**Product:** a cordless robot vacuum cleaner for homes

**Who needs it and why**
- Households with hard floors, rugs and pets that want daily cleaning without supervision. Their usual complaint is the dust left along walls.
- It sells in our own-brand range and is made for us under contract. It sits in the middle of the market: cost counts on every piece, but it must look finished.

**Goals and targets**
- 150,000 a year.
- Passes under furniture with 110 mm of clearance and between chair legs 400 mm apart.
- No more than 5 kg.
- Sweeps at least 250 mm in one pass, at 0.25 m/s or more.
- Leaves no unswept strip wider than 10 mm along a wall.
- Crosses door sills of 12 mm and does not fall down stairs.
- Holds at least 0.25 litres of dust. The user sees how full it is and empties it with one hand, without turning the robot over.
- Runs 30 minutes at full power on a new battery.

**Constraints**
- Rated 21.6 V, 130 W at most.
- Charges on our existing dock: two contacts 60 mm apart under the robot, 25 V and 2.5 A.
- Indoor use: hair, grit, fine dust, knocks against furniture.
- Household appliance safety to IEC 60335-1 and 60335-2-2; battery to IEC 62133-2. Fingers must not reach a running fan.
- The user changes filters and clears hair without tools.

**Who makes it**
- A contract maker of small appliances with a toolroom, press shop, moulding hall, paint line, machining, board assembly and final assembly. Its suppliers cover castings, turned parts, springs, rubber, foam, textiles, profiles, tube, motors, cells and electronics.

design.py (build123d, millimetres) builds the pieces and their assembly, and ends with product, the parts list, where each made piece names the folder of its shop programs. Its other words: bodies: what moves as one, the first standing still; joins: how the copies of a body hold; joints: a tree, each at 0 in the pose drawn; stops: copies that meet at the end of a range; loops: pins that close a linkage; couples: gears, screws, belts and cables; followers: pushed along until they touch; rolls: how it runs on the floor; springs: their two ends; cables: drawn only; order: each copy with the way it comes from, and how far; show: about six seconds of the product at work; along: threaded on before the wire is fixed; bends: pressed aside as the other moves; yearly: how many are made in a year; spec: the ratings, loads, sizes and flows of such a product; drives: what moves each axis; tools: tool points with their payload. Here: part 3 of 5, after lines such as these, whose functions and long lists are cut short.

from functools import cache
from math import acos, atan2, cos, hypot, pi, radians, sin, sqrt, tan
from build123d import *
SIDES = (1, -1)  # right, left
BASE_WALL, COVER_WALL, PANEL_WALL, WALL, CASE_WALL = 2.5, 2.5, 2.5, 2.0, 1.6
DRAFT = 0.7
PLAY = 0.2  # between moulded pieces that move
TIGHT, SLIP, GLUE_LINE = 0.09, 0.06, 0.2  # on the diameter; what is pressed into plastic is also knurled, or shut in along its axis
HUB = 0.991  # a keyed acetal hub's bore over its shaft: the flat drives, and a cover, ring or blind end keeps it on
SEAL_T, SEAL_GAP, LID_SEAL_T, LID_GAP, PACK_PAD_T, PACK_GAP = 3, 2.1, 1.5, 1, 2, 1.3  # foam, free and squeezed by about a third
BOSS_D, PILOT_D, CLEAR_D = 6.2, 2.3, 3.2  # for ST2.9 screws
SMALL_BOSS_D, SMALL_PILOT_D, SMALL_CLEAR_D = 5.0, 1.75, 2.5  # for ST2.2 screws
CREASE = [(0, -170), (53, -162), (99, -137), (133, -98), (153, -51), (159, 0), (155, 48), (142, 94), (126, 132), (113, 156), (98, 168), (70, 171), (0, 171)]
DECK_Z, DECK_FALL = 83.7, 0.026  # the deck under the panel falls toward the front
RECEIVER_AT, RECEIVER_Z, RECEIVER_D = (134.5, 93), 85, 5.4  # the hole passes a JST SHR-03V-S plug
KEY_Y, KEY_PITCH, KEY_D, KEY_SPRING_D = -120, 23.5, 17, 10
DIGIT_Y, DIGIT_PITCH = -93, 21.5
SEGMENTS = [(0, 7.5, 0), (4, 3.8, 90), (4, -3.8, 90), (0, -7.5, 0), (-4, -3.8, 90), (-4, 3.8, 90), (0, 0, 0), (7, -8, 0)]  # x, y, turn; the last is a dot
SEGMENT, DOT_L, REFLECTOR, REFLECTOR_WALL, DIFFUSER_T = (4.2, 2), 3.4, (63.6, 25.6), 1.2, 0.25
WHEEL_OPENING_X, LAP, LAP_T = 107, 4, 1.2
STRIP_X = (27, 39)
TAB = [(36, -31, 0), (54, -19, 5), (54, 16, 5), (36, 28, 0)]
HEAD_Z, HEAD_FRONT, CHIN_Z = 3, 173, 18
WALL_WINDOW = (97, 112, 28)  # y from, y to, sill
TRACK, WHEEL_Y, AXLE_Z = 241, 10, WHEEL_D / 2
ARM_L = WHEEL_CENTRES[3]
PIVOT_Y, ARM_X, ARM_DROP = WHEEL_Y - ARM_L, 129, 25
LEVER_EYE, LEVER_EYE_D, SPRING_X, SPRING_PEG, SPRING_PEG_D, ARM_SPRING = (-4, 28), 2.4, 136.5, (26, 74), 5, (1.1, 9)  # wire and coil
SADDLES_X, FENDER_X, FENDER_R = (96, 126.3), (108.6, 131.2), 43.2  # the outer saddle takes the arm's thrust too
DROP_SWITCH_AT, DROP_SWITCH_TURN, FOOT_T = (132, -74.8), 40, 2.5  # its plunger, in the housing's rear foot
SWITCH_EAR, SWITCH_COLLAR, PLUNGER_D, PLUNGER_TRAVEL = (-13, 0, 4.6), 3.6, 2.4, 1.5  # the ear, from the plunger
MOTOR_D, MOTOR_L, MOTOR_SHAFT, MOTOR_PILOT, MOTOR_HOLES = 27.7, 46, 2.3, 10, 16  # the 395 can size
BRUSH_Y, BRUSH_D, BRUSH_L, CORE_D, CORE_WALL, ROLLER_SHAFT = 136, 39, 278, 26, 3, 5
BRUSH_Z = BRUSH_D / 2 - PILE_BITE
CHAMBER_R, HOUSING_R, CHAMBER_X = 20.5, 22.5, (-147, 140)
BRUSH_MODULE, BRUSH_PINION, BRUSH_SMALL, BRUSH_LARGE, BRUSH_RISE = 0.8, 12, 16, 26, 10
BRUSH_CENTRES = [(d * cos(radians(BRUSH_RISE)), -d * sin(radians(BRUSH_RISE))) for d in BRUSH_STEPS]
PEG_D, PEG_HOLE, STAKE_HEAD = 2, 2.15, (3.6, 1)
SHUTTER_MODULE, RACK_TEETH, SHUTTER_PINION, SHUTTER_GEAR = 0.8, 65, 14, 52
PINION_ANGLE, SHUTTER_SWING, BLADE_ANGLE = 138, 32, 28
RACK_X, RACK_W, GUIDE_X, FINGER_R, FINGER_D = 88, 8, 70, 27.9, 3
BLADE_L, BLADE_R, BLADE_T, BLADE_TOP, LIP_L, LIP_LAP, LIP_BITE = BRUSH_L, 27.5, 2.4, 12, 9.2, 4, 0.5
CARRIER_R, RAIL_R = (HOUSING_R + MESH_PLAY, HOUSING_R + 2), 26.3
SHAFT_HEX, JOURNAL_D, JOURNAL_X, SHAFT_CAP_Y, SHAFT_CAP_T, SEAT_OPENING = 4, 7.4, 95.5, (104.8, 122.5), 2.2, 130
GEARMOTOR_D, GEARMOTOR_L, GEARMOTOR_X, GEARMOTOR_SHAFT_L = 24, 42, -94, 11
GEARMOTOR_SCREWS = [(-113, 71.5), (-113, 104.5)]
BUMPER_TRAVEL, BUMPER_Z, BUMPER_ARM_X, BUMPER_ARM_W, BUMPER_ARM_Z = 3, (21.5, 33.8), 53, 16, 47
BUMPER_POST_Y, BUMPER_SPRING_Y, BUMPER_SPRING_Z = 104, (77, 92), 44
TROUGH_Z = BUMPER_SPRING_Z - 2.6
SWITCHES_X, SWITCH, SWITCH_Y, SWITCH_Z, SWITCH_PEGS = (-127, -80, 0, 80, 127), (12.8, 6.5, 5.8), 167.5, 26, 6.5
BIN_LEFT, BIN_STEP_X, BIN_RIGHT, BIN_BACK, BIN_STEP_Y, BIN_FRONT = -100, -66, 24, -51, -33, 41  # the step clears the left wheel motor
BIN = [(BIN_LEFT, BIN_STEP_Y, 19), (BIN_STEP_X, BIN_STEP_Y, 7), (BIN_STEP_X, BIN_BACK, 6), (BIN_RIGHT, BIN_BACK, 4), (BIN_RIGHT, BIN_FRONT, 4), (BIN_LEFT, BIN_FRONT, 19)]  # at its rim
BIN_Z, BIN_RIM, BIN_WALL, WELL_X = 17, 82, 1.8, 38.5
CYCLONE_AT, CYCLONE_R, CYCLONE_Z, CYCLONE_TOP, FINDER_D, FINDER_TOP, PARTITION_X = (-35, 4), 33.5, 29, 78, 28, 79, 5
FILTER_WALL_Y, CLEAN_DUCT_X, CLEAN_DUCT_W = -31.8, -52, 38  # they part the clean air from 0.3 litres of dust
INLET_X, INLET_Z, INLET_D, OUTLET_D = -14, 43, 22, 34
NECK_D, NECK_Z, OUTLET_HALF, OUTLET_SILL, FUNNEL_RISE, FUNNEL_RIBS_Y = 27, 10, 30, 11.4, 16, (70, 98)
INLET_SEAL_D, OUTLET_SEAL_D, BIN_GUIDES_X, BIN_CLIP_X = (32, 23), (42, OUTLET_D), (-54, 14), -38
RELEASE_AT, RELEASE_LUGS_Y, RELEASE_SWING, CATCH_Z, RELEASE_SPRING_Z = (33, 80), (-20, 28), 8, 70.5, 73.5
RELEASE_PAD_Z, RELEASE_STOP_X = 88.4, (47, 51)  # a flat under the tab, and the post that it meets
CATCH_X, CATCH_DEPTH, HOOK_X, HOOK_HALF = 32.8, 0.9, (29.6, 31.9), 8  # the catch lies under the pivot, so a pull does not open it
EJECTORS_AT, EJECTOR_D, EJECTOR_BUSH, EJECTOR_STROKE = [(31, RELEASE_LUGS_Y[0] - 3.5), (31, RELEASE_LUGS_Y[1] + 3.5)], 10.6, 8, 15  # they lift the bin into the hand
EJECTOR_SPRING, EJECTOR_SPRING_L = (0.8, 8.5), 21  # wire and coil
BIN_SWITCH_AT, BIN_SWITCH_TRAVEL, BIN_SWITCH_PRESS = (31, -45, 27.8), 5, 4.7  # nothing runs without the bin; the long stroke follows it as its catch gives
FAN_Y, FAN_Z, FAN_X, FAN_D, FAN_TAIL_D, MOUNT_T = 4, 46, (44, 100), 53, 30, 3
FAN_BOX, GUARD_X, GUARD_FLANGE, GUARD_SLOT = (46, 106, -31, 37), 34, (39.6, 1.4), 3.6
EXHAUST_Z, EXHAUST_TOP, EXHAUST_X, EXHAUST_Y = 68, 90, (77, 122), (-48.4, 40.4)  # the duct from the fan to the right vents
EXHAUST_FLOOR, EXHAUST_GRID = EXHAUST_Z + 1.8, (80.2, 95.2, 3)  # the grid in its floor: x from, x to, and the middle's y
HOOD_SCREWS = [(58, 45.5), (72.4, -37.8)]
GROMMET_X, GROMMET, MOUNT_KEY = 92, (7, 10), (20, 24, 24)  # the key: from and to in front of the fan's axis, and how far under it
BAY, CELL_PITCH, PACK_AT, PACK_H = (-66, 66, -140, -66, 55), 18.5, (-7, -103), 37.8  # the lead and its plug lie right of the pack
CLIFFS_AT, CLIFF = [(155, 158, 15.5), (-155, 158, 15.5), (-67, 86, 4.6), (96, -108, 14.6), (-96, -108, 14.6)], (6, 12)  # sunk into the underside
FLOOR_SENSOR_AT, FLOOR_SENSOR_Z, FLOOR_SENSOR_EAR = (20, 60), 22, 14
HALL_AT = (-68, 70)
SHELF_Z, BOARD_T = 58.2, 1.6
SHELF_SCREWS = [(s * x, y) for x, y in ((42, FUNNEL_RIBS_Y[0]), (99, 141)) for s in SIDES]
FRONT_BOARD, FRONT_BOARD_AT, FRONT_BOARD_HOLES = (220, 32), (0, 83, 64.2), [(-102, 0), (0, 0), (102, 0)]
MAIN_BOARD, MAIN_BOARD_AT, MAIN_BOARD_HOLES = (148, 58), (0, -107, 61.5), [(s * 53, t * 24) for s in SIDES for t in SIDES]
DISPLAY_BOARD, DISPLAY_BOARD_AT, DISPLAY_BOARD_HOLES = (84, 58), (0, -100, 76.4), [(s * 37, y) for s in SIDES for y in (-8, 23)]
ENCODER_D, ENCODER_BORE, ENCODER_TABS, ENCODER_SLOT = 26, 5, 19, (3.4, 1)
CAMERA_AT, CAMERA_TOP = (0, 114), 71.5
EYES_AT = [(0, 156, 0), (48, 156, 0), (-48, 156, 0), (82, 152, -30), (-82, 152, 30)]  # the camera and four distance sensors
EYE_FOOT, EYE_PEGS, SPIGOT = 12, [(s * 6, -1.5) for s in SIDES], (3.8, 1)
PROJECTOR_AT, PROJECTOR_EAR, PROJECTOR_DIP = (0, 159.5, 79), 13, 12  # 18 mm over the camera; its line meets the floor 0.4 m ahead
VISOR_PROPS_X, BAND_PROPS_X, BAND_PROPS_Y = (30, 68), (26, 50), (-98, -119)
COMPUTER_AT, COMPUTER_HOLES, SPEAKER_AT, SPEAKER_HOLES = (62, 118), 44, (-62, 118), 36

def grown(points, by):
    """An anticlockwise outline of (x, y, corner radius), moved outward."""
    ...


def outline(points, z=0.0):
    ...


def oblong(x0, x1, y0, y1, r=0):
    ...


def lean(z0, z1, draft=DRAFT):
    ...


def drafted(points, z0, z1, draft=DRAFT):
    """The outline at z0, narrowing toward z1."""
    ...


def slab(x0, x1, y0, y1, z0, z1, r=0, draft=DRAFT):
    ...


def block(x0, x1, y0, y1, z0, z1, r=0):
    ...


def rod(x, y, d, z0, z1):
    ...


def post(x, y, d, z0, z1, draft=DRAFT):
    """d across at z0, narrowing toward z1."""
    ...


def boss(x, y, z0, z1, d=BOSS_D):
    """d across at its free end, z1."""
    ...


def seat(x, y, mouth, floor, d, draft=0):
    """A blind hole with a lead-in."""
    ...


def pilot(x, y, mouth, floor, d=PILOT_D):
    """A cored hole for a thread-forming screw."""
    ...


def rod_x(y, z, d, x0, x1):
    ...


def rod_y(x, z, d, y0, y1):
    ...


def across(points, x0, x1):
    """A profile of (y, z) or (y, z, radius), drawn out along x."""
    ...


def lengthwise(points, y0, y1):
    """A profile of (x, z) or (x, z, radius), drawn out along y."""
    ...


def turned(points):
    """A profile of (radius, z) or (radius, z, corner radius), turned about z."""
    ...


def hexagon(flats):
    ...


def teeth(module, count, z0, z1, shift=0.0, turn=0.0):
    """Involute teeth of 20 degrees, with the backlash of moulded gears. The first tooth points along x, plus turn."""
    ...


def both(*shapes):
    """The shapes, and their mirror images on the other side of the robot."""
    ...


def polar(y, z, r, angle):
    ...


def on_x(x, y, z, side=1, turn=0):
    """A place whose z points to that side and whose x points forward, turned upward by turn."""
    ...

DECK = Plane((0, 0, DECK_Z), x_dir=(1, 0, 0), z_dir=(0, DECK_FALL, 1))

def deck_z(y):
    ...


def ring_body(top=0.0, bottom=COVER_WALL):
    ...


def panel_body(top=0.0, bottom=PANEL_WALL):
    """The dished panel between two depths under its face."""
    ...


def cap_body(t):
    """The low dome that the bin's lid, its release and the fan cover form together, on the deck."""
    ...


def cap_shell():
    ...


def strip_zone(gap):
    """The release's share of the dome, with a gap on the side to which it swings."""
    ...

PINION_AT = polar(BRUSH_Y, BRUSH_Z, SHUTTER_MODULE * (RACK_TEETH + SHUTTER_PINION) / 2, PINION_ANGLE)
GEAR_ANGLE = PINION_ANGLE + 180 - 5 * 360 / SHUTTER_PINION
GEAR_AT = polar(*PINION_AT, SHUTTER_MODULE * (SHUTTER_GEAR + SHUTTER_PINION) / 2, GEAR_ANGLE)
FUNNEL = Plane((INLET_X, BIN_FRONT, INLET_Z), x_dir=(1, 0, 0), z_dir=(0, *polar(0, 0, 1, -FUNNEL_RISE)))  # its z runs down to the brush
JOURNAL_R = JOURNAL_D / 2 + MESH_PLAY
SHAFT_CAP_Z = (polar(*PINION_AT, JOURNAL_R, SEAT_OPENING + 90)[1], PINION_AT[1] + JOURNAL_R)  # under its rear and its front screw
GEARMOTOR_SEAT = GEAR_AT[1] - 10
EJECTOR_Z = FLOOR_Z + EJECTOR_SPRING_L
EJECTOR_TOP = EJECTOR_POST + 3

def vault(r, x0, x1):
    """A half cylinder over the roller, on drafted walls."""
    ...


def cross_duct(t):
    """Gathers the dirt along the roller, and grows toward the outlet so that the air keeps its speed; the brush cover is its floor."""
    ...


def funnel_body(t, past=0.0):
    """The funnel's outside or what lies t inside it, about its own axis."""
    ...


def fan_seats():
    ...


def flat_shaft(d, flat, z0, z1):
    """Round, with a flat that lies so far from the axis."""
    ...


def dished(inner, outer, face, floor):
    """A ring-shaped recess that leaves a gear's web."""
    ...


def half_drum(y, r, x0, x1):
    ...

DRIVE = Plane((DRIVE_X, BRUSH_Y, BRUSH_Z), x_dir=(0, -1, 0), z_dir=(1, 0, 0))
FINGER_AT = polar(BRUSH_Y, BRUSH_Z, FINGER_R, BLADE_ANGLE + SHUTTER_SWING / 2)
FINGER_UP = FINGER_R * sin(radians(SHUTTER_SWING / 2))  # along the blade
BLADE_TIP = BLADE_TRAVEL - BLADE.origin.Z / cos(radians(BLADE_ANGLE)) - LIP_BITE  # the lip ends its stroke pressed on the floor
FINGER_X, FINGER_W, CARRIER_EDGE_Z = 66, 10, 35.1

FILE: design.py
def carrier_plan():
    """The carrier's shell, seen from above: short in the middle."""
    front, middle, rear = (polar(BRUSH_Y, 0, CARRIER_R[0], a)[0] for a in (42, 118, 143))
    x = RACK_X - RACK_W / 2 + 1
    return [(-x, rear, 0), (-62, rear, 0), (-48, middle, 0), (48, middle, 0), (62, rear, 0), (x, rear, 0), (x, front, 0), (-x, front, 0)]


def rack_side():
    """All that lies outboard of the right rack's inner face."""
    return slab(RACK_X - RACK_W / 2 - 0.3, 140, 60, 200, 15, 60)


def finger():
    y, z = FINGER_AT
    root = polar(BRUSH_Y, BRUSH_Z, CARRIER_R[0] + 0.2, BLADE_ANGLE + SHUTTER_SWING / 2)
    edge = lambda p, s: polar(*p, 0.95, BLADE_ANGLE + SHUTTER_SWING / 2 + s * 90)
    neck = across([edge(root, -1), edge(FINGER_AT, -1), edge(FINGER_AT, 1), edge(root, 1)], 0, 90)
    return (neck + rod_x(y, z, FINGER_D, 0, 90)) & slab(FINGER_X - FINGER_W / 2, FINGER_X + FINGER_W / 2, 140, 170, 30, 45)


def make_carrier():
    """Slides round the brush housing, with a curved rack at each end."""
    drum = lambda r: rod_x(BRUSH_Y, BRUSH_Z, 2 * r, -100, 100)
    sector = lambda a, b: across([(BRUSH_Y, BRUSH_Z), *(polar(BRUSH_Y, BRUSH_Z, 60, t) for t in (a, (a + b) / 2, b))], RACK_X - 6, RACK_X + RACK_W / 2 - 0.3)
    pitch, half = 360 / RACK_TEETH, SMALL_BOSS_D / 2 + 0.3
    slot = polar(BRUSH_Y, 0, CARRIER_R[1], 99 + SHUTTER_SWING)[0] - 0.2, BRUSH_Y + half + 1.7
    with BuildPart() as carrier:
        add((drum(CARRIER_R[1]) & drafted(carrier_plan(), BRUSH_Z, 50)) - block(-100, 100, BRUSH_Y, 170, 0, CARRIER_EDGE_Z))
        rack = teeth(SHUTTER_MODULE, RACK_TEETH, 0, 100, -0.25, PINION_ANGLE + pitch / 2).moved(on_x(0, BRUSH_Y, BRUSH_Z))
        add(both(((rack & sector(PINION_ANGLE - 7 * pitch, PINION_ANGLE + 7 * pitch)) + (drum(CARRIER_R[1]) & sector(44, PINION_ANGLE + 7 * pitch))) & rack_side(), finger()))
        add(both(*(drum(RAIL_R) & slab(GUIDE_X + s * (half - 0.5), GUIDE_X + s * (half + 2), slot[0] + 0.5, slot[1] - 1, 30, 50) for s in SIDES)))  # rails for the washers
        add(drum(CARRIER_R[0]), mode=Mode.SUBTRACT)
        add(both(slab(GUIDE_X - half - 0.2, GUIDE_X + half + 0.2, *slot, 50, 30, 1)), mode=Mode.SUBTRACT)
    return carrier.part


def make_blade():
    foot = BLADE_TIP + LIP_L
    with BuildPart() as blade:
        add(block(-BLADE_L / 2, BLADE_L / 2, foot, BLADE_TOP, -BLADE_T / 2, BLADE_T / 2, 1))
        add(block(-BLADE_L, BLADE_L, foot, foot + LIP_LAP, 0, BLADE_T), mode=Mode.SUBTRACT)
        with Locations(*((s * FINGER_X, FINGER_UP) for s in SIDES)):
            Box(FINGER_W + 0.6, FINGER_D + 0.25, 2 * BLADE_T, mode=Mode.SUBTRACT)
    return blade.part


def make_lip():
    with BuildPart() as lip:
        with BuildSketch():
            RectangleRounded(BLADE_L, LIP_L + LIP_LAP, 1)
        extrude(amount=1)
    return lip.part


SHAFT_DEPTH = 9  # into each pinion, from the middle of its teeth
SHAFT_L = 2 * (RACK_X + SHAFT_DEPTH)


def make_cross_shaft():
    with BuildPart() as shaft:
        with BuildSketch():
            RegularPolygon(SHAFT_HEX / 2, 6, major_radius=False)
        extrude(amount=SHAFT_L / 2, both=True)
    return shaft.part


def make_shutter_pinion():
    """Its blind bore and its shoulder, which runs against the shaft cap, keep it on the shaft."""
    with BuildPart() as pinion:
        add([teeth(SHUTTER_MODULE, SHUTTER_PINION, -RACK_W / 2, RACK_W / 2 - 0.2, 0.25), rod(0, 0, JOURNAL_D + 2, 3, 4.5), post(0, 0, JOURNAL_D + 0.05, 4.5, 10.5, 0.55)])
        add(drafted(hexagon(SHAFT_HEX * HUB + 2 * lean(-5, SHAFT_DEPTH, 0.55)), -5, SHAFT_DEPTH, 0.55), mode=Mode.SUBTRACT)
    return pinion.part


MAGNET_AT, MAGNET_Z, MAGNET_LIP = 14.5, 0.4, 3.2  # on the shutter gear: from its axis, the pocket's floor, and the staked lip's bore


def make_shutter_gear():
    with BuildPart() as gear:
        add(teeth(SHUTTER_MODULE, SHUTTER_GEAR, -3, 3, -0.25, 180 / SHUTTER_GEAR))
        add(dished(8.4, 35, 3, -1.4), mode=Mode.SUBTRACT)
        with PolarLocations(0, 10, start_angle=18):
            add(slab(3.6, 18, -0.6, 0.6, -2, 2.6))
        add([post(-MAGNET_AT, 0, 6.4, -2, 3), post(0, 0, 8.4, -3, -5.6)])
        add([rod(-MAGNET_AT, 0, 4 + SLIP, MAGNET_Z, MAGNET_Z + 2), rod(-MAGNET_AT, 0, MAGNET_LIP, 1, 4), rod(-MAGNET_AT, 0, 2.4, -4, 2)], mode=Mode.SUBTRACT)
        add(flat_shaft(4 * HUB, 1.5 * HUB, -6, 4), mode=Mode.SUBTRACT)
    return gear.part


def under_shaft_cap(far=4.0):
    """All that lies under the cap: its two seats and the journal between them."""
    (y, z), (y0, y1), (z0, z1) = PINION_AT, SHAFT_CAP_Y, SHAFT_CAP_Z
    return across([(y0 - far, z0 - far), (y1 + far, z0 - far), (y1 + far, z1), (y - JOURNAL_R, z1, JOURNAL_R), (y - JOURNAL_R, z0), (y0 - far, z0)], -far, far)


def make_shaft_cap():
    """A strap on two screws, which closes the journal's seat against the teeth's parting force."""
    (y0, y1), (z0, z1), t = SHAFT_CAP_Y, SHAFT_CAP_Z, SHAFT_CAP_T
    with BuildPart() as cap:
        add(across([(y0 - 4, z0), (y1 + 4, z0), (y1 + 4, z1 + t), (y0 + 2.4, z1 + t, 3), (y0 + 2.25, z0 + t), (y0 - 4, z0 + t)], -4, 4))
        add(slab(-2.8, 2.8, y0 - 2.8, y1 + 2.8, z0, z1 + t + 1, 2.2), mode=Mode.INTERSECT)
        add([under_shaft_cap(), *(rod(0, y, SMALL_CLEAR_D, z0, z1 + t) for y in SHAFT_CAP_Y)], mode=Mode.SUBTRACT)
    return cap.part


# ---------------------------------------------------------------- air path
def bin_body(t, z0=None, z1=BIN_RIM):
    """The bin's outside or what lies t inside it, between two heights."""
    return drafted(grown(BIN, -t - lean(z1, BIN_RIM)), z1, BIN_Z + t if z0 is None else z0)


BIN_CLIPS = [(BIN_CLIP_X, BIN_BACK, -1), (BIN_CLIP_X, BIN_FRONT, 1)]  # squeezing the bin's sides frees the lid
BIN_FLOOR, LID_Z = BIN_Z + BIN_WALL, BIN_RIM + LID_GAP
RELEASE_PIN_L = 60


def release_brackets():
    x, z = RELEASE_AT
    return [lengthwise([(BIN_RIGHT - 1, z - 3, 0), (x + 3, z - 3, 2.6), (x + 3, z + 3, 2.6), (x - 3, z + 3, 0), (BIN_RIGHT - 1, BIN_RIM - 0.1, 0)], y + s * 1.5, y + s * 5.5) for y, s in zip(RELEASE_LUGS_Y, (-1, 1))]


def clean_duct(t, z0, z1, past=1.0):
    """The outside of the duct from the centre tube to the filter, or what lies t outside it."""
    y, half, x = CYCLONE_AT[1], CLEAN_DUCT_W / 2 + CASE_WALL + t, PARTITION_X + past
    return drafted([(CLEAN_DUCT_X - t, y - half, 10 + t), (x, y - half, 0), (x, y + half, 0), (CLEAN_DUCT_X - t, y + half, 10 + t)], z0, z1)


def bin_fittings():
    """The filter bay's wall, and the ribs that the filter and the cyclone's partition and duct drop between."""
    x, top = PARTITION_X, BIN_RIM - 0.05
    slots = [slab(u, v, y, y + s * 5.6, BIN_FLOOR - 1, z, 0, 0.55) for u, v, z in ((x - 2.9, x - 0.7, 50), (x + 2.3, FILTER_X - FILTER[2] - 0.05, BIN_RIM - 2)) for y, s in ((FILTER_WALL_Y, 1), (BIN_FRONT - 1, -1))]
    curb = (clean_duct(1.3, BIN_FLOOR - 1, BIN_FLOOR + 2) + slab(x - 1.9, x, FILTER_WALL_Y, BIN_FRONT, BIN_FLOOR - 1, BIN_FLOOR + 2)) - [clean_duct(0, BIN_FLOOR + 3, BIN_FLOOR - 2), block(x - 0.6, 30, -60, 60, 0, 30)]
    return [s & bin_body(BIN_WALL / 2) for s in (slab(x - 2.9, BIN_RIGHT + 1, FILTER_WALL_Y - 1.3, FILTER_WALL_Y + 1.3, BIN_FLOOR - 1, top, 0, 0.55), *slots, curb)]


def bin_fins():
    """Two rest on the ejectors, and one presses the bin switch."""
    x, y, z = BIN_SWITCH_AT
    feet = [(u + EJECTOR_D / 2 - 0.3, v, EJECTOR_TOP) for u, v in EJECTORS_AT] + [(x + 2.5, y, z + FOOT_T + BIN_SWITCH_TRAVEL - BIN_SWITCH_PRESS)]
    return [slab(BIN_RIGHT - 2, u, v - 1.2, v + 1.2, RELEASE_AT[1] - (2 if k < 2 else 0), w, 0, 0.55) for k, (u, v, w) in enumerate(feet)]


def make_bin():
    with BuildPart() as body:
        add(bin_body(0))
        chamfer(body.faces().sort_by(Axis.Z)[0].edges(), 1.6)  # leads it in past the seals
        add([across([(y - s, RELEASE_AT[1] - 0.2), (y + 0.7 * s, RELEASE_AT[1] - 0.2), (y + 0.7 * s, RELEASE_AT[1] + 0.3), (y - 0.1 * s, BIN_RIM), (y - s, BIN_RIM)], x - 5, x + 5) for x, y, s in BIN_CLIPS])
        add([*release_brackets(), *bin_fins(), rod_x(FAN_Y, RELEASE_SPRING_Z, 2.6, BIN_RIGHT - 1, BIN_RIGHT + 2.5)])
        add(bin_body(BIN_WALL), mode=Mode.SUBTRACT)
        add(bin_fittings())
        add([rod_y(INLET_X, INLET_Z, INLET_D, 30, 50), rod_x(FAN_Y, FAN_Z, OUTLET_D, 15, 30), rod_y(*RELEASE_AT, 2.2, -40, 50)], mode=Mode.SUBTRACT)
    return body.part


def make_ejector():
    """A sleeve on a post of the base, whose washer ends its stroke; z = 0 rests on its spring."""
    length = EJECTOR_TOP - EJECTOR_Z
    with BuildPart() as sleeve:
        add(post(0, 0, EJECTOR_D, length, 0))
        add([post(0, 0, 7.8, length, EJECTOR_BUSH), post(0, 0, SMALL_BOSS_D + 1, EJECTOR_BUSH, 0)], mode=Mode.SUBTRACT)
    return sleeve.part


def lid_tabs():
    return [slab(x - 8, x + 8, y - s * 0.05, y + s * 1.85, 95, BIN_RIM - 4.5) for x, y, s in BIN_CLIPS]


def lid_windows(far=3.0):
    return [block(x - 5.4, x + 5.4, y + s * 0.1, y + s * far, RELEASE_AT[1] - 0.25, BIN_RIM + 0.2) for x, y, s in BIN_CLIPS]


def make_bin_lid():
    x = PARTITION_X
    wall = drafted(grown(BIN, 0.1), 95, LID_Z) - drafted(grown(BIN, -BIN_WALL - 1.3), BIN_RIM, 96)
    partition = slab(x - 0.4, x + 2, FILTER_WALL_Y, BIN_FRONT - 1, 95, LID_Z) + slab(x - 0.4, BIN_RIGHT - 1, FILTER_WALL_Y - 1.2, FILTER_WALL_Y + 1.2, 95, LID_Z)
    web = slab(BIN_CLIP_X - 7, BIN_CLIP_X + 7, BIN_BACK - 4, BIN_BACK, 95, deck_z(BIN_BACK) + 0.3)  # ties the rear clip to the skirt
    filter_rib = slab(x + 1, BIN_RIGHT - 2, FAN_Y - 0.8, FAN_Y + 0.8, 95, LID_Z), slab(x + 3.4, FILTER_X - 1.4, FAN_Y - 0.6, FAN_Y + 0.6, LID_Z + 0.5, BIN_RIM - 0.2)
    with BuildPart() as lid:
        add([wall, partition, web, *filter_rib, *lid_tabs(), *(slab(u - 7, u + 7, v - s, v + s, 95, LID_Z) for u, v, s in BIN_CLIPS)])
        add(cap_body(1) + block(-104, BIN_RIGHT + 1, BIN_BACK - 3, BIN_FRONT + 3, 70, 85.5), mode=Mode.INTERSECT)
        add(cap_shell() - strip_zone(0.05) - slab(STRIP_X[0] + 1, 200, -80, 80, 70, 100))
        add(lid_windows(), mode=Mode.SUBTRACT)
    return lid.part


BIN_MIDDLE = ((BIN_LEFT + BIN_RIGHT) / 2, (BIN_BACK + BIN_FRONT) / 2)


def lid_seal_outlines():
    """Its edge, and the windows over the dust chamber and over the filter, about the bin's middle."""
    *rear, (x1, y1, _), corner = grown(BIN, -3.1)
    dust = [*rear, (x1, FILTER_WALL_Y - 1.5, 1), (PARTITION_X - 0.7, FILTER_WALL_Y - 1.5, 1), (PARTITION_X - 0.7, y1, 1), corner]
    return [[(x - BIN_MIDDLE[0], y - BIN_MIDDLE[1], r) for x, y, r in points] for points in (grown(BIN, -0.1), dust, oblong(PARTITION_X + 2.3, x1, FILTER_WALL_Y + 1.5, y1, 1))]


def make_lid_seal():
    edge, *windows = lid_seal_outlines()
    with BuildPart() as seal:
        add(drafted(edge, 0, LID_SEAL_T, 0))
        add([drafted(window, 0, LID_SEAL_T, 0) for window in windows], mode=Mode.SUBTRACT)
    return seal.part


def cyclone_tunnel(t, far):
    half = INLET_D / 2 + t
    return slab(INLET_X - half - 0.3 * bool(t), INLET_X + half + 0.3 * bool(t), CYCLONE_AT[1], far, CYCLONE_Z, INLET_Z + INLET_D / 2 + t, 0, DRAFT * bool(t))


def cyclone_inlet(far):
    """The tunnel's bore, which widens toward the bin's inlet."""
    half, low, high = INLET_D / 2, CYCLONE_Z + 1.9, INLET_Z + INLET_D / 2
    section = lambda y, by: Plane.XZ.offset(-y) * outline(oblong(INLET_X - half - by, INLET_X + half + by, low + 0.5 - by, high + by, 1))
    return Solid.make_loft([section(CYCLONE_AT[1] + 3, -0.1), section(far, lean(CYCLONE_AT[1] + 3, far, 0.6) - 0.1)], True)


def make_cyclone():
    """Cyclone wall, centre tube and partition. Dust spills over the wall; clean air runs under its floor to the filter."""
    x, y = CYCLONE_AT
    top, front = CYCLONE_Z + 1.8, BIN_FRONT - BIN_WALL - 0.15 - lean(CYCLONE_Z, BIN_RIM)
    partition = lambda z: slab(PARTITION_X - 0.6, PARTITION_X + 2.2, FILTER_WALL_Y + 1.35, front, CYCLONE_Z, z, 0, 0.55)
    with BuildPart() as cyclone:
        add([post(x, y, 2 * CYCLONE_R, CYCLONE_Z, CYCLONE_TOP), cyclone_tunnel(1.6, front), clean_duct(-0.1, CYCLONE_Z, top), partition(BIN_RIM - 0.05)])
        add([clean_duct(-0.1, CYCLONE_Z, BIN_FLOOR), partition(BIN_FLOOR)])
        add(post(x, y, 2 * CYCLONE_R - 3.8, CYCLONE_TOP, top), mode=Mode.SUBTRACT)
        add(cyclone_inlet(45), mode=Mode.SUBTRACT)
        add(post(x, y, FINDER_D + 1, top, FINDER_TOP, 0.55))
        add(clean_duct(-CASE_WALL, BIN_FLOOR, CYCLONE_Z, 5), mode=Mode.SUBTRACT)
        add(post(x, y, FINDER_D - 2.6, FINDER_TOP, CYCLONE_Z - 1, 0.55), mode=Mode.SUBTRACT)
        with Locations((x, y)), PolarLocations(0, 18):
            add(slab(FINDER_D / 2 - 3, FINDER_D / 2 + 2, -1.3, 1.3, FINDER_TOP + 1, FINDER_TOP - 18), mode=Mode.SUBTRACT)
    return cyclone.part


def make_grille():
    """The red cap of the centre tube; z = 0 is the tube's top."""
    with BuildPart() as grille:
        add(turned([(0, 0), (FINDER_D / 2 + 0.09, 0), (FINDER_D / 2 + 0.12, -2.8), (FINDER_D / 2 + 1.7, -2.8), (FINDER_D / 2 + 1.5, 2.8, 0.8), (FINDER_D / 2 - 1, 2.8), (FINDER_D / 2 - 1.6, 1.6), (4, 1.6), (3.4, 2.4), (0, 2.4)]))
        with PolarLocations(8.3, 18):
            Box(6, 1.1, 8, mode=Mode.SUBTRACT)
    return grille.part


FILTER = (68.6, 62.8, 11)  # across, high, deep

FILTER_X = BIN_RIGHT - BIN_WALL - lean(BIN_Z + BIN_WALL, BIN_RIM)  # at its foot; it leans on the bin's wall, and the suction presses it there


def filter_grid(t=0.0):
    w, h, half = FILTER[0] / 2 - 2, FILTER[1] / 2 - 2, 0.7 + t
    return [bar for k in (-15, 0, 15) for bar in (block(-w, w, k - half, k + half, 1.4, 3), block(k - half, k + half, -h, h, 1.4, 3))]


def make_filter_frame():
    """Its grid keeps the filters off the outlet; z = 0 is its back."""
    w, h, d = FILTER[0] / 2, FILTER[1] / 2, FILTER[2]
    with BuildPart() as frame:
        add(slab(-w, w, -h, h, d, 0, 3, 6) - slab(-w + 1.6, w - 1.6, -h + 1.6, h - 1.6, d, -1, 1.6, 6))
        add(filter_grid())
    return frame.part


def foam_pad(w, h, t):
    with BuildPart() as pad:
        with BuildSketch():
            RectangleRounded(w, h, 2)
        extrude(amount=t)
    return pad.part


MOTOR_FILTER, FINE_FILTER = (FILTER[0] - 2.2, FILTER[1] - 2.2, 6), (FILTER[0] - 4, FILTER[1] - 4, 2)


def make_motor_filter():
    return foam_pad(*MOTOR_FILTER)


def make_fine_filter():
    """Filter fleece behind the foam, which takes the fine dust."""
    return foam_pad(*FINE_FILTER)


def release_hook():
    (x0, x1), tip = HOOK_X, CATCH_X + CATCH_DEPTH
    barb = [(x0 + 1, CATCH_Z - 3), (x1 - 0.3, CATCH_Z - 3), (tip, CATCH_Z - 0.6), (tip, CATCH_Z - 0.15), (x0 + 1, CATCH_Z - 0.15)]
    return slab(x0, x1, FAN_Y - HOOK_HALF, FAN_Y + HOOK_HALF, 91, CATCH_Z - 3.2), lengthwise(barb, FAN_Y - 7, FAN_Y + 7)


def release_braces():
    """Cheeks on the hook and webs to the lugs, which lead the ejectors' lasting push to the pin."""
    (x, z), edges = RELEASE_AT, (FAN_Y - HOOK_HALF, FAN_Y + HOOK_HALF)
    cheeks = [slab(HOOK_X[0] + 0.4, x + 2.8, y - 0.8, y + 0.8, 91, CATCH_Z + 4) for y in edges]
    return cheeks + [slab(x - 0.7, x + 0.7, y, lug, 91, z + 1.5) for y, lug in zip(edges, RELEASE_LUGS_Y)]


def make_release():
    x, z = RELEASE_AT
    inside = cap_body(1) + block(0, 60, -30, 38, 60, 86)
    with BuildPart() as release:
        add(cap_shell())
        add(strip_zone(0) - block(0, 80, -80, 80, -5, 1.3).moved(DECK.location), mode=Mode.INTERSECT)
        arm, barb = release_hook()
        add([s & inside for s in (arm, *(slab(x - 3.2, x + 3.2, y - 1.3, y + 1.3, 91, z - 2.8) for y in RELEASE_LUGS_Y), block(HOOK_X[0] + 1, TAB[1][0] - 0.5, FAN_Y - HOOK_HALF + 0.2, FAN_Y + HOOK_HALF - 0.2, RELEASE_PAD_Z, 92), *release_braces())] + [barb])
        add(rod_y(x, z, 2 - TIGHT, -40, 50), mode=Mode.SUBTRACT)
    return release.part


def funnel_end():
    """The brush housing and its duct, against which the funnel's mouth is trimmed."""
    return (vault(HOUSING_R + 0.05, -60, 60) + [cross_duct(WALL + 0.05), block(-60, 60, BRUSH_Y - 12, 170, 0, 60)]).moved(FUNNEL.location.inverse())


def make_funnel():
    with BuildPart() as funnel:
        add(funnel_body(0))
        add([funnel_body(1.8, 1), funnel_end()], mode=Mode.SUBTRACT)
    return funnel.part


INLET_FACE_Y = BIN_FRONT - lean(INLET_Z, BIN_RIM) + SEAL_GAP
MOUNT_NOSE = BIN_RIGHT - lean(FAN_Z, BIN_RIM) + SEAL_GAP


def make_funnel_gasket():
    """A rubber socket on the funnel's neck, whose face is square to the bin."""
    r, z = NECK_D / 2, NECK_Z
    with BuildPart() as gasket:
        add(turned([(r - 1.8, -8), (r + 2, -8), (r + 2, z + 4.5), (r - 0.5, z + 4.5), (r - 0.5, z), (r - 1.8, z)]))
        add(block(-60, 30, 0, INLET_FACE_Y, 0, 90).moved(FUNNEL.location.inverse()), mode=Mode.SUBTRACT)
    return gasket.part


def make_inlet_seal():
    return tube(*INLET_SEAL_D, SEAL_T)


def make_outlet_seal():
    return tube(*OUTLET_SEAL_D, SEAL_T)


def make_inlet_mount():
    """Carries the fan's front and the outlet seal; z is the robot's x."""
    r, x, bore = FAN_D / 2, FAN_X[0], OUTLET_D / 2
    with BuildPart() as mount:
        add(turned([(bore, MOUNT_NOSE), (bore + 3.5, MOUNT_NOSE), (bore + 3.5, x - MOUNT_T), (r + MOUNT_T, x - MOUNT_T, 1), (r + MOUNT_T, x + 10), (r - 0.4, x + 10), (r - 0.4, x), (bore, x)]))
        add(block(*MOUNT_KEY[:2], -MOUNT_KEY[2], -16, x, x + 10) - rod(0, 0, FAN_D + 2, x, x + 10))  # takes the motor's torque
        add(rod(0, 0, GUARD_FLANGE[0] - TIGHT, x - GUARD_FLANGE[1], x), mode=Mode.SUBTRACT)
    return mount.part


def make_fan_guard():
    """Keeps fingers off the impeller when the bin is out. Its flange lies between the fan and the mount; z is the robot's x."""
    (d, t), x, bore, pitch = GUARD_FLANGE, FAN_X[0], OUTLET_D - 3.4, GUARD_SLOT + 1.2
    with BuildPart() as guard:
        add([rod(0, 0, d, x - t, x), post(0, 0, OUTLET_D, x - t, GUARD_X)])
        add(post(0, 0, bore, x, GUARD_X - 1), mode=Mode.SUBTRACT)
        bars = [block(-bore, bore, (k - 2.5) * pitch - 0.6, (k - 2.5) * pitch + 0.6, GUARD_X, GUARD_X + 3) for k in range(6)] + [block(-0.6, 0.6, -bore, bore, GUARD_X, GUARD_X + 3)]
        add([bar & rod(0, 0, bore + 1, GUARD_X, x) for bar in bars])
    return guard.part


def make_tail_mount():
    r, x = FAN_TAIL_D / 2, FAN_X[1]
    with BuildPart() as mount:
        add(turned([(r - 0.4, x - 7), (r + MOUNT_T, x - 7), (r + MOUNT_T, x + 3.8, 1), (r - 6, x + 3.8), (r - 6, x), (r - 0.4, x)]))
    return mount.part


def hood_body(t):
    """High over the fan's shroud; over the motor its roof is the exhaust duct's floor."""
    x0, x1, y0, y1 = FAN_BOX
    top = FAN_Z + FAN_D / 2 + MOUNT_T + 3 - t
    high = across([(y0 + t, FAN_Z - t), (y1 - t, FAN_Z - t), (y1 - t - 0.5, top, 12 - t), (y0 + t + 0.5, top, 6 - t)], x0 - 1, x1 + 1) & slab(x0 + t, EXHAUST_X[0] + (0.3 if t else 1.5), y0 - 5, y1 + 5, FAN_Z - t, 90)
    low = slab(EXHAUST_X[0] - 3, x1 - t, y0 + t, y1 - t, FAN_Z - t, EXHAUST_Z) if t else slab(EXHAUST_X[0], x1 + 0.3, y0 - 0.3, y1 + 0.3, EXHAUST_Z, FAN_Z)
    return high + low


def exhaust_plan():
    (x0, x1), (y0, y1) = EXHAUST_X, EXHAUST_Y
    return [(x0, FAN_BOX[2] - 0.4, 0), (x0 + 21, y0, 0), (x1, y0, 2.6), (x1, y1, 2.6), (x0, y1, 0)]


def over_fender():
    return half_drum(WHEEL_Y, FENDER_R + 0.3, FENDER_X[0] - 0.3, 140)


def exhaust_duct():
    """A tray whose rim lies close under the covers, round the right vents, and close over the wheel's fender."""
    tray = drafted(exhaust_plan(), EXHAUST_Z, 94) - drafted(grown(exhaust_plan(), -1.7), 94, EXHAUST_FLOOR)
    deck = block(0, WHEEL_OPENING_X + 0.7, -80, 80, -COVER_WALL - 0.3, 30).moved(DECK.location)
    return (tray - [deck, over_fender()] - panel_body(-20, PANEL_WALL + 0.3) - ring_body(-30, COVER_WALL + 0.3) - block(0, 150, -80, 80, EXHAUST_TOP, 100)).solids().sort_by(SortBy.VOLUME)[-1]


def hood_slots():
    (x0, x1, y), y0 = EXHAUST_GRID, FAN_BOX[2]
    grid = [block(x0, x1, y + k * 8.6 - 3.5, y + k * 8.6 + 3.5, EXHAUST_Z - 1, EXHAUST_FLOOR, 1) for k in range(-3, 4)]
    return grid + [slab(GROMMET_X - GROMMET[0] / 2 - 0.15, GROMMET_X + GROMMET[0] / 2 + 0.15, y0 - 3, y0 + 4, FAN_Z - 1, FAN_Z + GROMMET[1])]


def make_fan_hood():
    _, _, y0, y1 = FAN_BOX
    with BuildPart() as hood:
        add([hood_body(0), exhaust_duct()])
        add([slab(u - 4.5, u + 4.5, edge, v + s * 4, FAN_Z, FAN_Z + 2.5, 1) for (u, v), edge, s in zip(HOOD_SCREWS, (y1 - 1, y0 + 1), SIDES)])
        add(hood_body(1.8), mode=Mode.SUBTRACT)
        add(slab(95.7, 98.3, y0 + 8, y1 - 1, EXHAUST_Z + 0.5, FAN_Z))
        add([*fan_seats(), *hood_slots()], mode=Mode.SUBTRACT)
        with Locations(*((u, v, FAN_Z + 2.5) for u, v in HOOD_SCREWS)):
            Hole(CLEAR_D / 2, 3)
    return hood.part


# ---------------------------------------------------------------- sensor deck and boards
SHELF_TOP = SHELF_Z + COVER_WALL
EYE_SCREWS = [polar(x, y, EYE_FOOT, turn - 90) for x, y, turn in EYES_AT]
EYES = [Pos(x, y, SHELF_TOP) * Rot(0, 0, turn) for x, y, turn in EYES_AT]
PROJECTOR_SCREWS = [(s * PROJECTOR_EAR, PROJECTOR_AT[1]) for s in SIDES]
CAMERA_SCREWS = [(CAMERA_AT[0] + s * 13, CAMERA_AT[1]) for s in SIDES]
COMPUTER_SCREWS = [(COMPUTER_AT[0] + s * COMPUTER_HOLES / 2, COMPUTER_AT[1] + s * 8) for s in SIDES]
SPEAKER_SCREWS = [(SPEAKER_AT[0] + s * SPEAKER_HOLES / 2, SPEAKER_AT[1]) for s in SIDES]
FRONT_SCREWS = [(FRONT_BOARD_AT[0] + x, FRONT_BOARD_AT[1] + y) for x, y in FRONT_BOARD_HOLES]


def make_sensor_deck():
    low = EYE_SCREWS + CAMERA_SCREWS + SPEAKER_SCREWS
    high = FRONT_SCREWS + COMPUTER_SCREWS
    plan = [(-110, 64.5, 4), (110, 64.5, 4), (110, 128, 4), (101, 152, 10), (88, 163, 10), (-88, 163, 10), (-101, 152, 10), (-110, 128, 4)]
    with BuildPart() as deck:
        add(drafted(plan, SHELF_Z, SHELF_TOP, 0))
        add([boss(x, y, SHELF_Z, SHELF_Z - 5, SMALL_BOSS_D) for x, y in low])
        add([boss(x, y, SHELF_TOP, FRONT_BOARD_AT[2], SMALL_BOSS_D + 0.4) for x, y in high])
        add([rod(x, y, PEG_D, 0, 2).moved(place) for place in EYES for x, y in EYE_PEGS])  # aim the sensors
        add([boss(x, y, SHELF_TOP, PROJECTOR_AT[2], SMALL_BOSS_D + 0.4) + rod(x, y, SPIGOT[0], SHELF_TOP, PROJECTOR_AT[2] + SPIGOT[1]) for x, y in PROJECTOR_SCREWS])
        add([pilot(x, y, PROJECTOR_AT[2] + SPIGOT[1], SHELF_TOP + 2, SMALL_PILOT_D) for x, y in PROJECTOR_SCREWS], mode=Mode.SUBTRACT)
        add(both(*(block(x - 4, x + 4, 160, CREASE[-1][1] - COVER_WALL - 0.35, SHELF_Z, SHELF_TOP, 1) for x in VISOR_PROPS_X)))  # stand behind the visor's lower edge
        add([slab(INLET_X - 10, INLET_X + 12, y - 1.1, y + 1.1, SHELF_Z, 30) - across([(40, 0), (140, 0), (140, 20), (40, 45)], -50, 50) - funnel_body(0).moved(FUNNEL.location) for y in FUNNEL_RIBS_Y])
        add([slab(s * 30 - 0.7, s * 30 + 0.7, 76, 158, SHELF_Z, SHELF_Z - 5) for s in SIDES] + [slab(-95, 95, 132.3, 133.7, SHELF_Z, SHELF_Z - 5)])
        add(both(slab(BUMPER_ARM_X - 1, BUMPER_ARM_X + 1, BUMPER_SPRING_Y[0] + 0.5, BUMPER_SPRING_Y[1] - BUMPER_TRAVEL - 0.5, SHELF_Z, 2 * BUMPER_SPRING_Z - TROUGH_Z + PLAY)))  # keep the bumper springs in their troughs
        add([pilot(x, y, SHELF_TOP, SHELF_Z - 4.1, SMALL_PILOT_D) for x, y in low] + [pilot(x, y, FRONT_BOARD_AT[2], SHELF_Z - 1, SMALL_PILOT_D) for x, y in high], mode=Mode.SUBTRACT)
        with Locations(*((x, y, SHELF_TOP) for x, y in SHELF_SCREWS)):
            Hole(CLEAR_D / 2, COVER_WALL)
        add([rod(*SPEAKER_AT, 22, SHELF_Z, SHELF_TOP), *both(block(16, 27, 101, 109, SHELF_Z, SHELF_TOP, 3))], mode=Mode.SUBTRACT)
    return deck.part


DISPLAY_FACE = Plane((0, DIGIT_Y, deck_z(DIGIT_Y) - DIFFUSER_T - 0.05), x_dir=(1, 0, 0), z_dir=DECK.z_dir)


def light_wells(t):
    """One over each lamp of the display, or what lies t outside them."""
    sizes = [((DOT_L if n == 7 else SEGMENT[0]) / 2 + t, SEGMENT[1] / 2 + t)[:: -1 if turn else 1] for n, (_, _, turn) in enumerate(SEGMENTS)]
    plans = [oblong(k * DIGIT_PITCH + x - w, k * DIGIT_PITCH + x + w, DIGIT_Y + y - d, DIGIT_Y + y + d) for k in (-1, 0, 1) for (x, y, _), (w, d) in zip(SEGMENTS, sizes)]
    return [drafted(plan, DECK_Z + 3, DISPLAY_BOARD_AT[2] + BOARD_T) for plan in plans]


def make_reflector():
    """Spreads each lamp's light over its segment. It stands on the display board, in the cover's window."""
    w, d = REFLECTOR[0] / 2, REFLECTOR[1] / 2
    with BuildPart() as reflector:
        add([block(-w, w, -d, d, -CASE_WALL, 0, 1.5).moved(DISPLAY_FACE.location), *light_wells(REFLECTOR_WALL)])
        add(light_wells(0), mode=Mode.SUBTRACT)
        split(bisect_by=DISPLAY_FACE, keep=Keep.BOTTOM)
    return reflector.part


def make_diffuser():
    return foam_pad(*REFLECTOR, DIFFUSER_T)


def bare_board(size, holes, d):
    with BuildPart() as board:
        with BuildSketch():
            RectangleRounded(*size, 3)
            with Locations(*holes):
                Circle(d / 2, mode=Mode.SUBTRACT)
        extrude(amount=BOARD_T)
    return board.part


def make_main_board():
    return bare_board(MAIN_BOARD, MAIN_BOARD_HOLES, SMALL_CLEAR_D)


def make_front_board():
    return bare_board(FRONT_BOARD, FRONT_BOARD_HOLES, SMALL_CLEAR_D)


def make_display_board():
    return bare_board(DISPLAY_BOARD, DISPLAY_BOARD_HOLES, SMALL_CLEAR_D)


def screw(d, length, head_d, head_h, point):
    """A pan head screw with a cross recess."""
    with BuildPart() as part:
        add(turned([(0, -length), (d / 2 - point[0], -length), (d / 2, -length + point[1]), (d / 2, 0), (head_d / 2, 0), (head_d / 2, head_h * 0.55), (head_d * 0.32, head_h), (0, head_h)]))
        with Locations((0, 0, head_h)), PolarLocations(0, 2, angular_range=180):
            Box(head_d * 0.5, d * 0.2, head_h, mode=Mode.SUBTRACT)
    return part.part


def tapping(d, length):
    return screw(d, length, *{2.9: (5.5, 2.4), 2.2: (4.2, 1.8)}[d], (0.4 * d, 0.8 * d))


def tube(outer, inner, length):
    with BuildPart() as part:
        with BuildSketch():
            Circle(outer / 2)
            Circle(inner / 2, mode=Mode.SUBTRACT)
        extrude(amount=length)
    return part.part


def dowel(d, length):
    with BuildPart() as pin:
        Cylinder(d / 2, length, align=(Align.CENTER, Align.CENTER, Align.MIN))
        chamfer(pin.edges().filter_by(GeomType.CIRCLE), 0.2)
    return pin.part


def bearing(bore, outside, width):
    """Inner and outer ring."""
    race = bore + 0.32 * (outside - bore)
    return tube(race, bore, width), tube(outside, race + 0.1, width)


def make_can_motor():
    """z = 0 is its front face."""
    with BuildPart() as motor:
        add(turned([(0, 2.4), (MOTOR_PILOT / 2, 2.4), (MOTOR_PILOT / 2, 0), (MOTOR_D / 2, 0, 1), (MOTOR_D / 2, -MOTOR_L, 1), (4.5, -MOTOR_L), (4.5, -MOTOR_L - 2), (0, -MOTOR_L - 2)]))
        add([block(s * ENCODER_TABS / 2 - 0.25, s * ENCODER_TABS / 2 + 0.25, -1.4, 1.4, -MOTOR_L, -MOTOR_L - 4.4) for s in SIDES])  # terminals
        add([rod(0, 0, MOTOR_SHAFT + 0.06, -MOTOR_L - 3, 3), rod(0, 0, 22.4, -MOTOR_L + 6, -6), *(rod(0, s * MOTOR_HOLES / 2, 2.5, -4, 0) for s in SIDES)], mode=Mode.SUBTRACT)
    return motor.part


def make_can_rotor(front, tail):
    with BuildPart() as rotor:
        add([rod(0, 0, MOTOR_SHAFT, -MOTOR_L - tail, 3), flat_shaft(MOTOR_SHAFT, 0.85, 3, front), rod(0, 0, 22, -MOTOR_L + 6.2, -6.2)])
    return rotor.part


def make_gearmotor():
    """Its z is the robot's x, with 0 at the gearbox's face; its x points forward."""
    foot = GEARMOTOR_SEAT - GEAR_AT[1]
    with BuildPart() as motor:
        add([rod(0, 0, GEARMOTOR_D, 0, -18), rod(0, 0, GEARMOTOR_D - 1, -18, -GEARMOTOR_L)])
        z = GEARMOTOR_SCREWS[0][0] - GEARMOTOR_X
        add(block(GEARMOTOR_SCREWS[0][1] - GEAR_AT[0] - 4, GEARMOTOR_SCREWS[1][1] - GEAR_AT[0] + 4, foot, foot + 2, z - 5, z + 5))
        add([rod(0, 0, 4.06, -8, 1), rod(0, 0, 8.2, -8, -3), *(rod_y(y - GEAR_AT[0], z, CLEAR_D, foot - 1, foot + 3) for _, y in GEARMOTOR_SCREWS)], mode=Mode.SUBTRACT)
    return motor.part


def make_gearmotor_shaft():
    with BuildPart() as shaft:
        add([rod(0, 0, 8, -7.9, -3.1), rod(0, 0, 4, -4, 0.4), flat_shaft(4, 1.5, 0.4, GEARMOTOR_SHAFT_L)])
    return shaft.part


def make_fan_stator():
    """Shroud, diffuser and motor; z is the robot's x."""
    r, (x0, x1) = FAN_D / 2, FAN_X
    with BuildPart() as fan:
        add(turned([(13, x0), (r, x0, 2), (r, x0 + 30), (r - 1.5, x0 + 30), (r - 1.5, x0 + 8), (13, x0 + 3)]))
        add(turned([(2.03, x0 + 18), (19, x0 + 18), (19, x1 - 12), (21, x1 - 12), (21, x1 - 9), (FAN_TAIL_D / 2, x1 - 9), (FAN_TAIL_D / 2, x1), (0, x1), (0, x1 - 13), (2.03, x1 - 13), (2.03, x1 - 18), (6.2, x1 - 18), (6.2, x0 + 24), (2.03, x0 + 24)]))
        with PolarLocations(0, 9):
            add(block(18, r - 1, -0.6, 0.6, x0 + 19, x0 + 29))
    return fan.part


def make_fan_rotor():
    x0, x1 = FAN_X
    with BuildPart() as rotor:
        add(turned([(0, x0 + 6), (3, x0 + 7), (7, x0 + 14), (22, x0 + 16), (22, x0 + 17.5), (2, x0 + 17.5), (2, x0 + 24.1), (6, x0 + 24.1), (6, x1 - 18.1), (2, x1 - 18.1), (2, x1 - 13.5), (0, x1 - 13.5)]))
        with PolarLocations(0, 9):
            add(lengthwise([(4, x0 + 7), (12, x0 + 4.5), (21, x0 + 8.5), (21, x0 + 16.5), (4, x0 + 16.5)], 2.4, 3.2))
    return rotor.part


PACK_SOCKET = (63, -17, 19)  # the mouth of the pack's socket, which faces forward


def make_battery():
    """Twelve 18650 cells in two layers, in a wrap with their protection board and a keyed socket."""
    x, y, z = PACK_SOCKET
    with BuildPart() as pack:
        add([rod_y((k - 2.5) * CELL_PITCH, layer, 19, -33, 33) for k in range(6) for layer in (9.5, PACK_H - 9.5)])
        add([block(-48, 48, -33.5, 33.5, 6, 32), block(46, x + 5, y - 13, y, z - 6, z + 6)])
    return pack.part


def make_grommet():
    """In the notch of the fan hood's wall; z = 0 is the middle of that wall."""
    w, h = GROMMET[0] / 2, GROMMET[1] / 2
    with BuildPart() as grommet:
        add([block(-w, w, -h, h, -1.1, 1.1), *(block(-w - 0.8, w + 0.8, -h - 0.8, h + 0.8, s * 1.1, s * 2, 1) for s in SIDES)])
        add(rod(0, 0, 5.2, -3, 3), mode=Mode.SUBTRACT)
    return grommet.part


def make_power_switch():
    """A thin arm at each end snaps behind the base's floor."""
    arm = [(8.8, -10), (9.5, -10), (10.1, -BASE_WALL - 0.05), (9.5, -BASE_WALL - 0.05), (9.5, -1), (8.8, -1)]
    with BuildPart() as switch:
        add([block(-9.5, 9.5, -6.35, 6.35, -11, 0), block(-10.5, 10.5, -7.5, 7.5, 0, 2), lengthwise([(-8, 2), (8.3, 2), (8.3, 3), (-8, 5)], -5, 5), *(block(s * 3.1, s * 3.9, -2.4, 2.4, -17, -11) for s in SIDES)])
        add(both(block(8, 10, -2.5, 2.5, -10, 0)), mode=Mode.SUBTRACT)
        add(both(lengthwise(arm, -2, 2)))
    return switch.part


def make_bumper_switch():
    """Lies on its side; its lever is on the +y face."""
    w, d, h = SWITCH
    with BuildPart() as switch:
        add(block(-w / 2, w / 2, -2, d - 2, 0, h))
        with Locations(*((s * SWITCH_PEGS / 2, 0, h) for s in SIDES)):
            Hole(PEG_HOLE / 2)
    return switch.part


def make_switch_lever():
    w, d, h = SWITCH
    tip = HEAD_FRONT + BUMPER_TRAVEL - 1.2 - SWITCH_Y
    with BuildPart() as lever:
        add(drafted([(-w / 2 + 0.5, d - 2, 0), (-w / 2 + 2, d - 2, 0), (w / 2 - 1, tip - 0.3, 0), (w / 2 - 1, tip, 0), (-w / 2 + 2, d - 1.7, 0), (-w / 2 + 0.5, d - 1.7, 0)], 1, h - 1, 0))
    return lever.part


def make_plunger_switch(depth=5):
    """Stands on z = 0, with its collar and plunger through a hole under it."""
    (w, h, d), (x, _, z) = SWITCH, SWITCH_EAR
    with BuildPart() as switch:
        add([block(2.4 - w, 2.4, -d / 2, d / 2, 0, h), block(x - 2.6, 0, -2.6, 2.6, z, z + 1.2, 1), rod(0, 0, SWITCH_COLLAR, -2, 0)])
        add([rod(0, 0, PLUNGER_D + 0.1, -3, depth), rod(x, 0, SMALL_CLEAR_D, 0, 10)], mode=Mode.SUBTRACT)
    return switch.part


def make_plunger(travel=PLUNGER_TRAVEL, depth=5):
    tip, tail = -FOOT_T - travel, depth - travel - 0.1
    with BuildPart() as plunger:
        add(turned([(0, tip), (PLUNGER_D / 2, tip, 0.8), (PLUNGER_D / 2, tail), (0, tail)]))
    return plunger.part


def make_cliff_sensor():
    """z = 0 is the roof of its pocket; two thin arms snap under it."""
    w, d = CLIFF[0] / 2, CLIFF[1] / 2
    with BuildPart() as sensor:
        add([block(-w, w, -d + 1.8, d - 1.8, 0, 11), block(-w - 0.8, w + 0.8, -d + 1.8, d - 1.8, BASE_WALL, BASE_WALL + 1.2), block(-2, 2, -d, d, 9.5, 11)])
        add([across([(s * (d - 0.9), 10), (s * (d - 0.9), -1.5), (s * (d - 0.1), -1.5), (s * (d + 0.6), -0.05), (s * d, -0.05), (s * d, 10)], -2, 2) for s in SIDES])
        add([rod(0, s * 2, 3, -1, 2) for s in SIDES], mode=Mode.SUBTRACT)
    return sensor.part


def make_floor_sensor():
    with BuildPart() as sensor:
        add([block(-18, 18, -4, 4, 0, BOARD_T, 2), block(-7.8, 7.8, -5.8, 5.8, -12, BOARD_T, 2.5)])
        add([rod(0, 0, 5, -13, -10), *(rod(s * FLOOR_SENSOR_EAR, 0, CLEAR_D, -1, 3) for s in SIDES)], mode=Mode.SUBTRACT)
    return sensor.part


def make_wall_sensor():
    y0, y1, _ = WALL_WINDOW
    with BuildPart() as sensor:
        add(block(-2.2, 2.2, -(y1 - y0) / 2 + 0.4, (y1 - y0) / 2 - 0.4, 0, 9.5))
    return sensor.part


def make_hall_sensor():
    """On a tab; the chip stands opposite the shutter gear's magnet."""
    y, z = polar(*GEAR_AT, MAGNET_AT, GEAR_ANGLE)
    x = -RACK_X + 4.5 - HALL_AT[0]
    with BuildPart() as sensor:
        add([block(x, 4, -4, 7, 0, 1.2, 1), block(x, x + 1.6, y - HALL_AT[1] - 3, y - HALL_AT[1] + 3, 0, z - 26 + 1.5)])
        add(rod(0, 0, SMALL_CLEAR_D, -1, 3), mode=Mode.SUBTRACT)
    return sensor.part


def eye(width, height, lenses):
    """A sensor that looks along +y, on a foot with one screw and two holes for pegs."""
    with BuildPart() as sensor:
        add([block(-width / 2, width / 2, -6, 3, 0, height, 1), block(-4, 4, -EYE_FOOT - 3.5, 0, 0, 1.8, 1), *(rod_y(x, height - 6, d, 3, 6) for x, d in lenses)])
        add([rod(0, -EYE_FOOT, SMALL_CLEAR_D, -1, 3), *(seat(x, y, 0, 2.5, PEG_D + SLIP) for x, y in EYE_PEGS)], mode=Mode.SUBTRACT)
    return sensor.part


def make_projector():
    """Its two ears sit on spigots."""
    with BuildPart() as projector:
        add([block(-6, 6, -2.5, 3.5, 0, 9, 1), block(-PROJECTOR_EAR - 3, PROJECTOR_EAR + 3, -3, 3, 0, 1.8, 1), rod_y(0, 0, 7, 0, 6).moved(Pos(0, 0, 5.5) * Rot(-PROJECTOR_DIP, 0, 0))])
        add([hole for x, _ in PROJECTOR_SCREWS for hole in (rod(x, 0, SMALL_CLEAR_D, 0, 3), rod(x, 0, SPIGOT[0] + SLIP, 0, SPIGOT[1] + 0.1))], mode=Mode.SUBTRACT)
    return projector.part


def make_ceiling_camera():
    top = CAMERA_TOP - SHELF_TOP
    with BuildPart() as camera:
        add([block(-16, 16, -9, 9, 0, 1.8, 2), block(-7, 7, -7, 7, 0, 7), rod(0, 0, 10, 0, top + 1)])
        add([rod(0, 0, 6, top, top + 2), *(rod(x - CAMERA_AT[0], 0, SMALL_CLEAR_D, -1, 3) for x, _ in CAMERA_SCREWS)], mode=Mode.SUBTRACT)
    return camera.part


def make_computer():
    with BuildPart() as module:
        add([block(-26, 26, -14, 14, 0, BOARD_T, 2), block(-17, 5, -11, 11, 0, 4.5), block(7, 17, -11, 3, 0, 3.5)])
        add([rod(x - COMPUTER_AT[0], y - COMPUTER_AT[1], SMALL_CLEAR_D, -1, 3) for x, y in COMPUTER_SCREWS], mode=Mode.SUBTRACT)
    return module.part


def make_speaker():
    with BuildPart() as speaker:
        add([turned([(0, 2.5), (11, 0), (14, 0), (14, 2.5), (7.5, 5), (7.5, 8.5), (0, 8.5)]), *(block(s * 12, s * (SPEAKER_HOLES / 2 + 3), -3.5, 3.5, 0, 1.8, 1) for s in SIDES)])
        add([rod(s * SPEAKER_HOLES / 2, 0, SMALL_CLEAR_D, -1, 3) for s in SIDES], mode=Mode.SUBTRACT)
    return speaker.part


def make_receiver():
    with BuildPart() as dome:
        add(turned([(0, -7), (RECEIVER_D / 2 - 0.03, -7), (RECEIVER_D / 2 - 0.03, 0), (3.6, 0), (3.6, 4.5, 1.4), (0, 4.5)]))
    return dome.part


KEY_LENGTH = deck_z(KEY_Y) - DISPLAY_BOARD_AT[2] - BOARD_T - 0.15


# ---------------------------------------------------------------- places
HOME = Location()
FLIP = Rot(180, 0, 0)
ARMS = [on_x(s * ARM_X, PIVOT_Y, AXLE_Z, s) for s in SIDES]
AXLES = [a * Pos(ARM_L, 0) for a in ARMS]
ENCODERS = [a * Pos(0, 0, -MOTOR_L - 2) * FLIP * Rot(0, 0, 90 + 90 * s) for a, s in zip(ARMS, SIDES)]
DROP_SWITCHES = [Pos(s * DROP_SWITCH_AT[0], DROP_SWITCH_AT[1], AXLE_Z + FOOT_T) * Rot(0, 0, 90 - s * (90 - DROP_SWITCH_TURN)) for s in SIDES]
BIN_SWITCH = Pos(*BIN_SWITCH_AT) * Rot(0, 0, -90) * FLIP
DRIVE_AXES = [DRIVE.location * Pos(x, y) * Rot(0, 0, -BRUSH_RISE) for x, y in BRUSH_CENTRES]
ROLLER_ENDS = [on_x(s * (BRUSH_L / 2 - WALL), BRUSH_Y, BRUSH_Z, s, turn) for s, turn in zip(SIDES, (-BRUSH_RISE, 0))]
SHAFT_TURN = PINION_ANGLE + 180
FILTER_PLACE = Pos(FILTER_X, FAN_Y, BIN_FLOOR - 0.1) * Rot(0, DRAFT, 0) * on_x(0, 0, FILTER[1] / 2, -1)
GROMMET_AT = (GROMMET_X, FAN_BOX[2] + 0.95, FAN_Z + GROMMET[1] / 2)
LEVER_FRONT = (PIVOT_Y + LEVER_EYE[0] + (LEVER_EYE_D - ARM_SPRING[0]) / 2, AXLE_Z + LEVER_EYE[1])  # the middle of each hook's wire: in the eye, and beyond the peg
SPRING_END = (SPRING_PEG[0] + (SPRING_PEG_D + ARM_SPRING[0]) / 2, SPRING_PEG[1])
ARM_SPRING_L = hypot(SPRING_END[0] - LEVER_FRONT[0], SPRING_END[1] - LEVER_FRONT[1])
RELEASE_SPRING_X = (BIN_RIGHT - 0.08, HOOK_X[0] + 0.2)
BUMPER_SPRING_L = BUMPER_SPRING_Y[1] - BUMPER_SPRING_Y[0]


def make_arm_spring():
    wire, coil = ARM_SPRING
    return tube(coil, coil - 2 * wire, ARM_SPRING_L)


def make_bumper_spring():
    return tube(5, 4.2, BUMPER_SPRING_L)


def make_ejector_spring():
    wire, coil = EJECTOR_SPRING
    return tube(coil, coil - 2 * wire, EJECTOR_SPRING_L)


def make_release_spring():
    return tube(4, 3.2, RELEASE_SPRING_X[1] - RELEASE_SPRING_X[0])
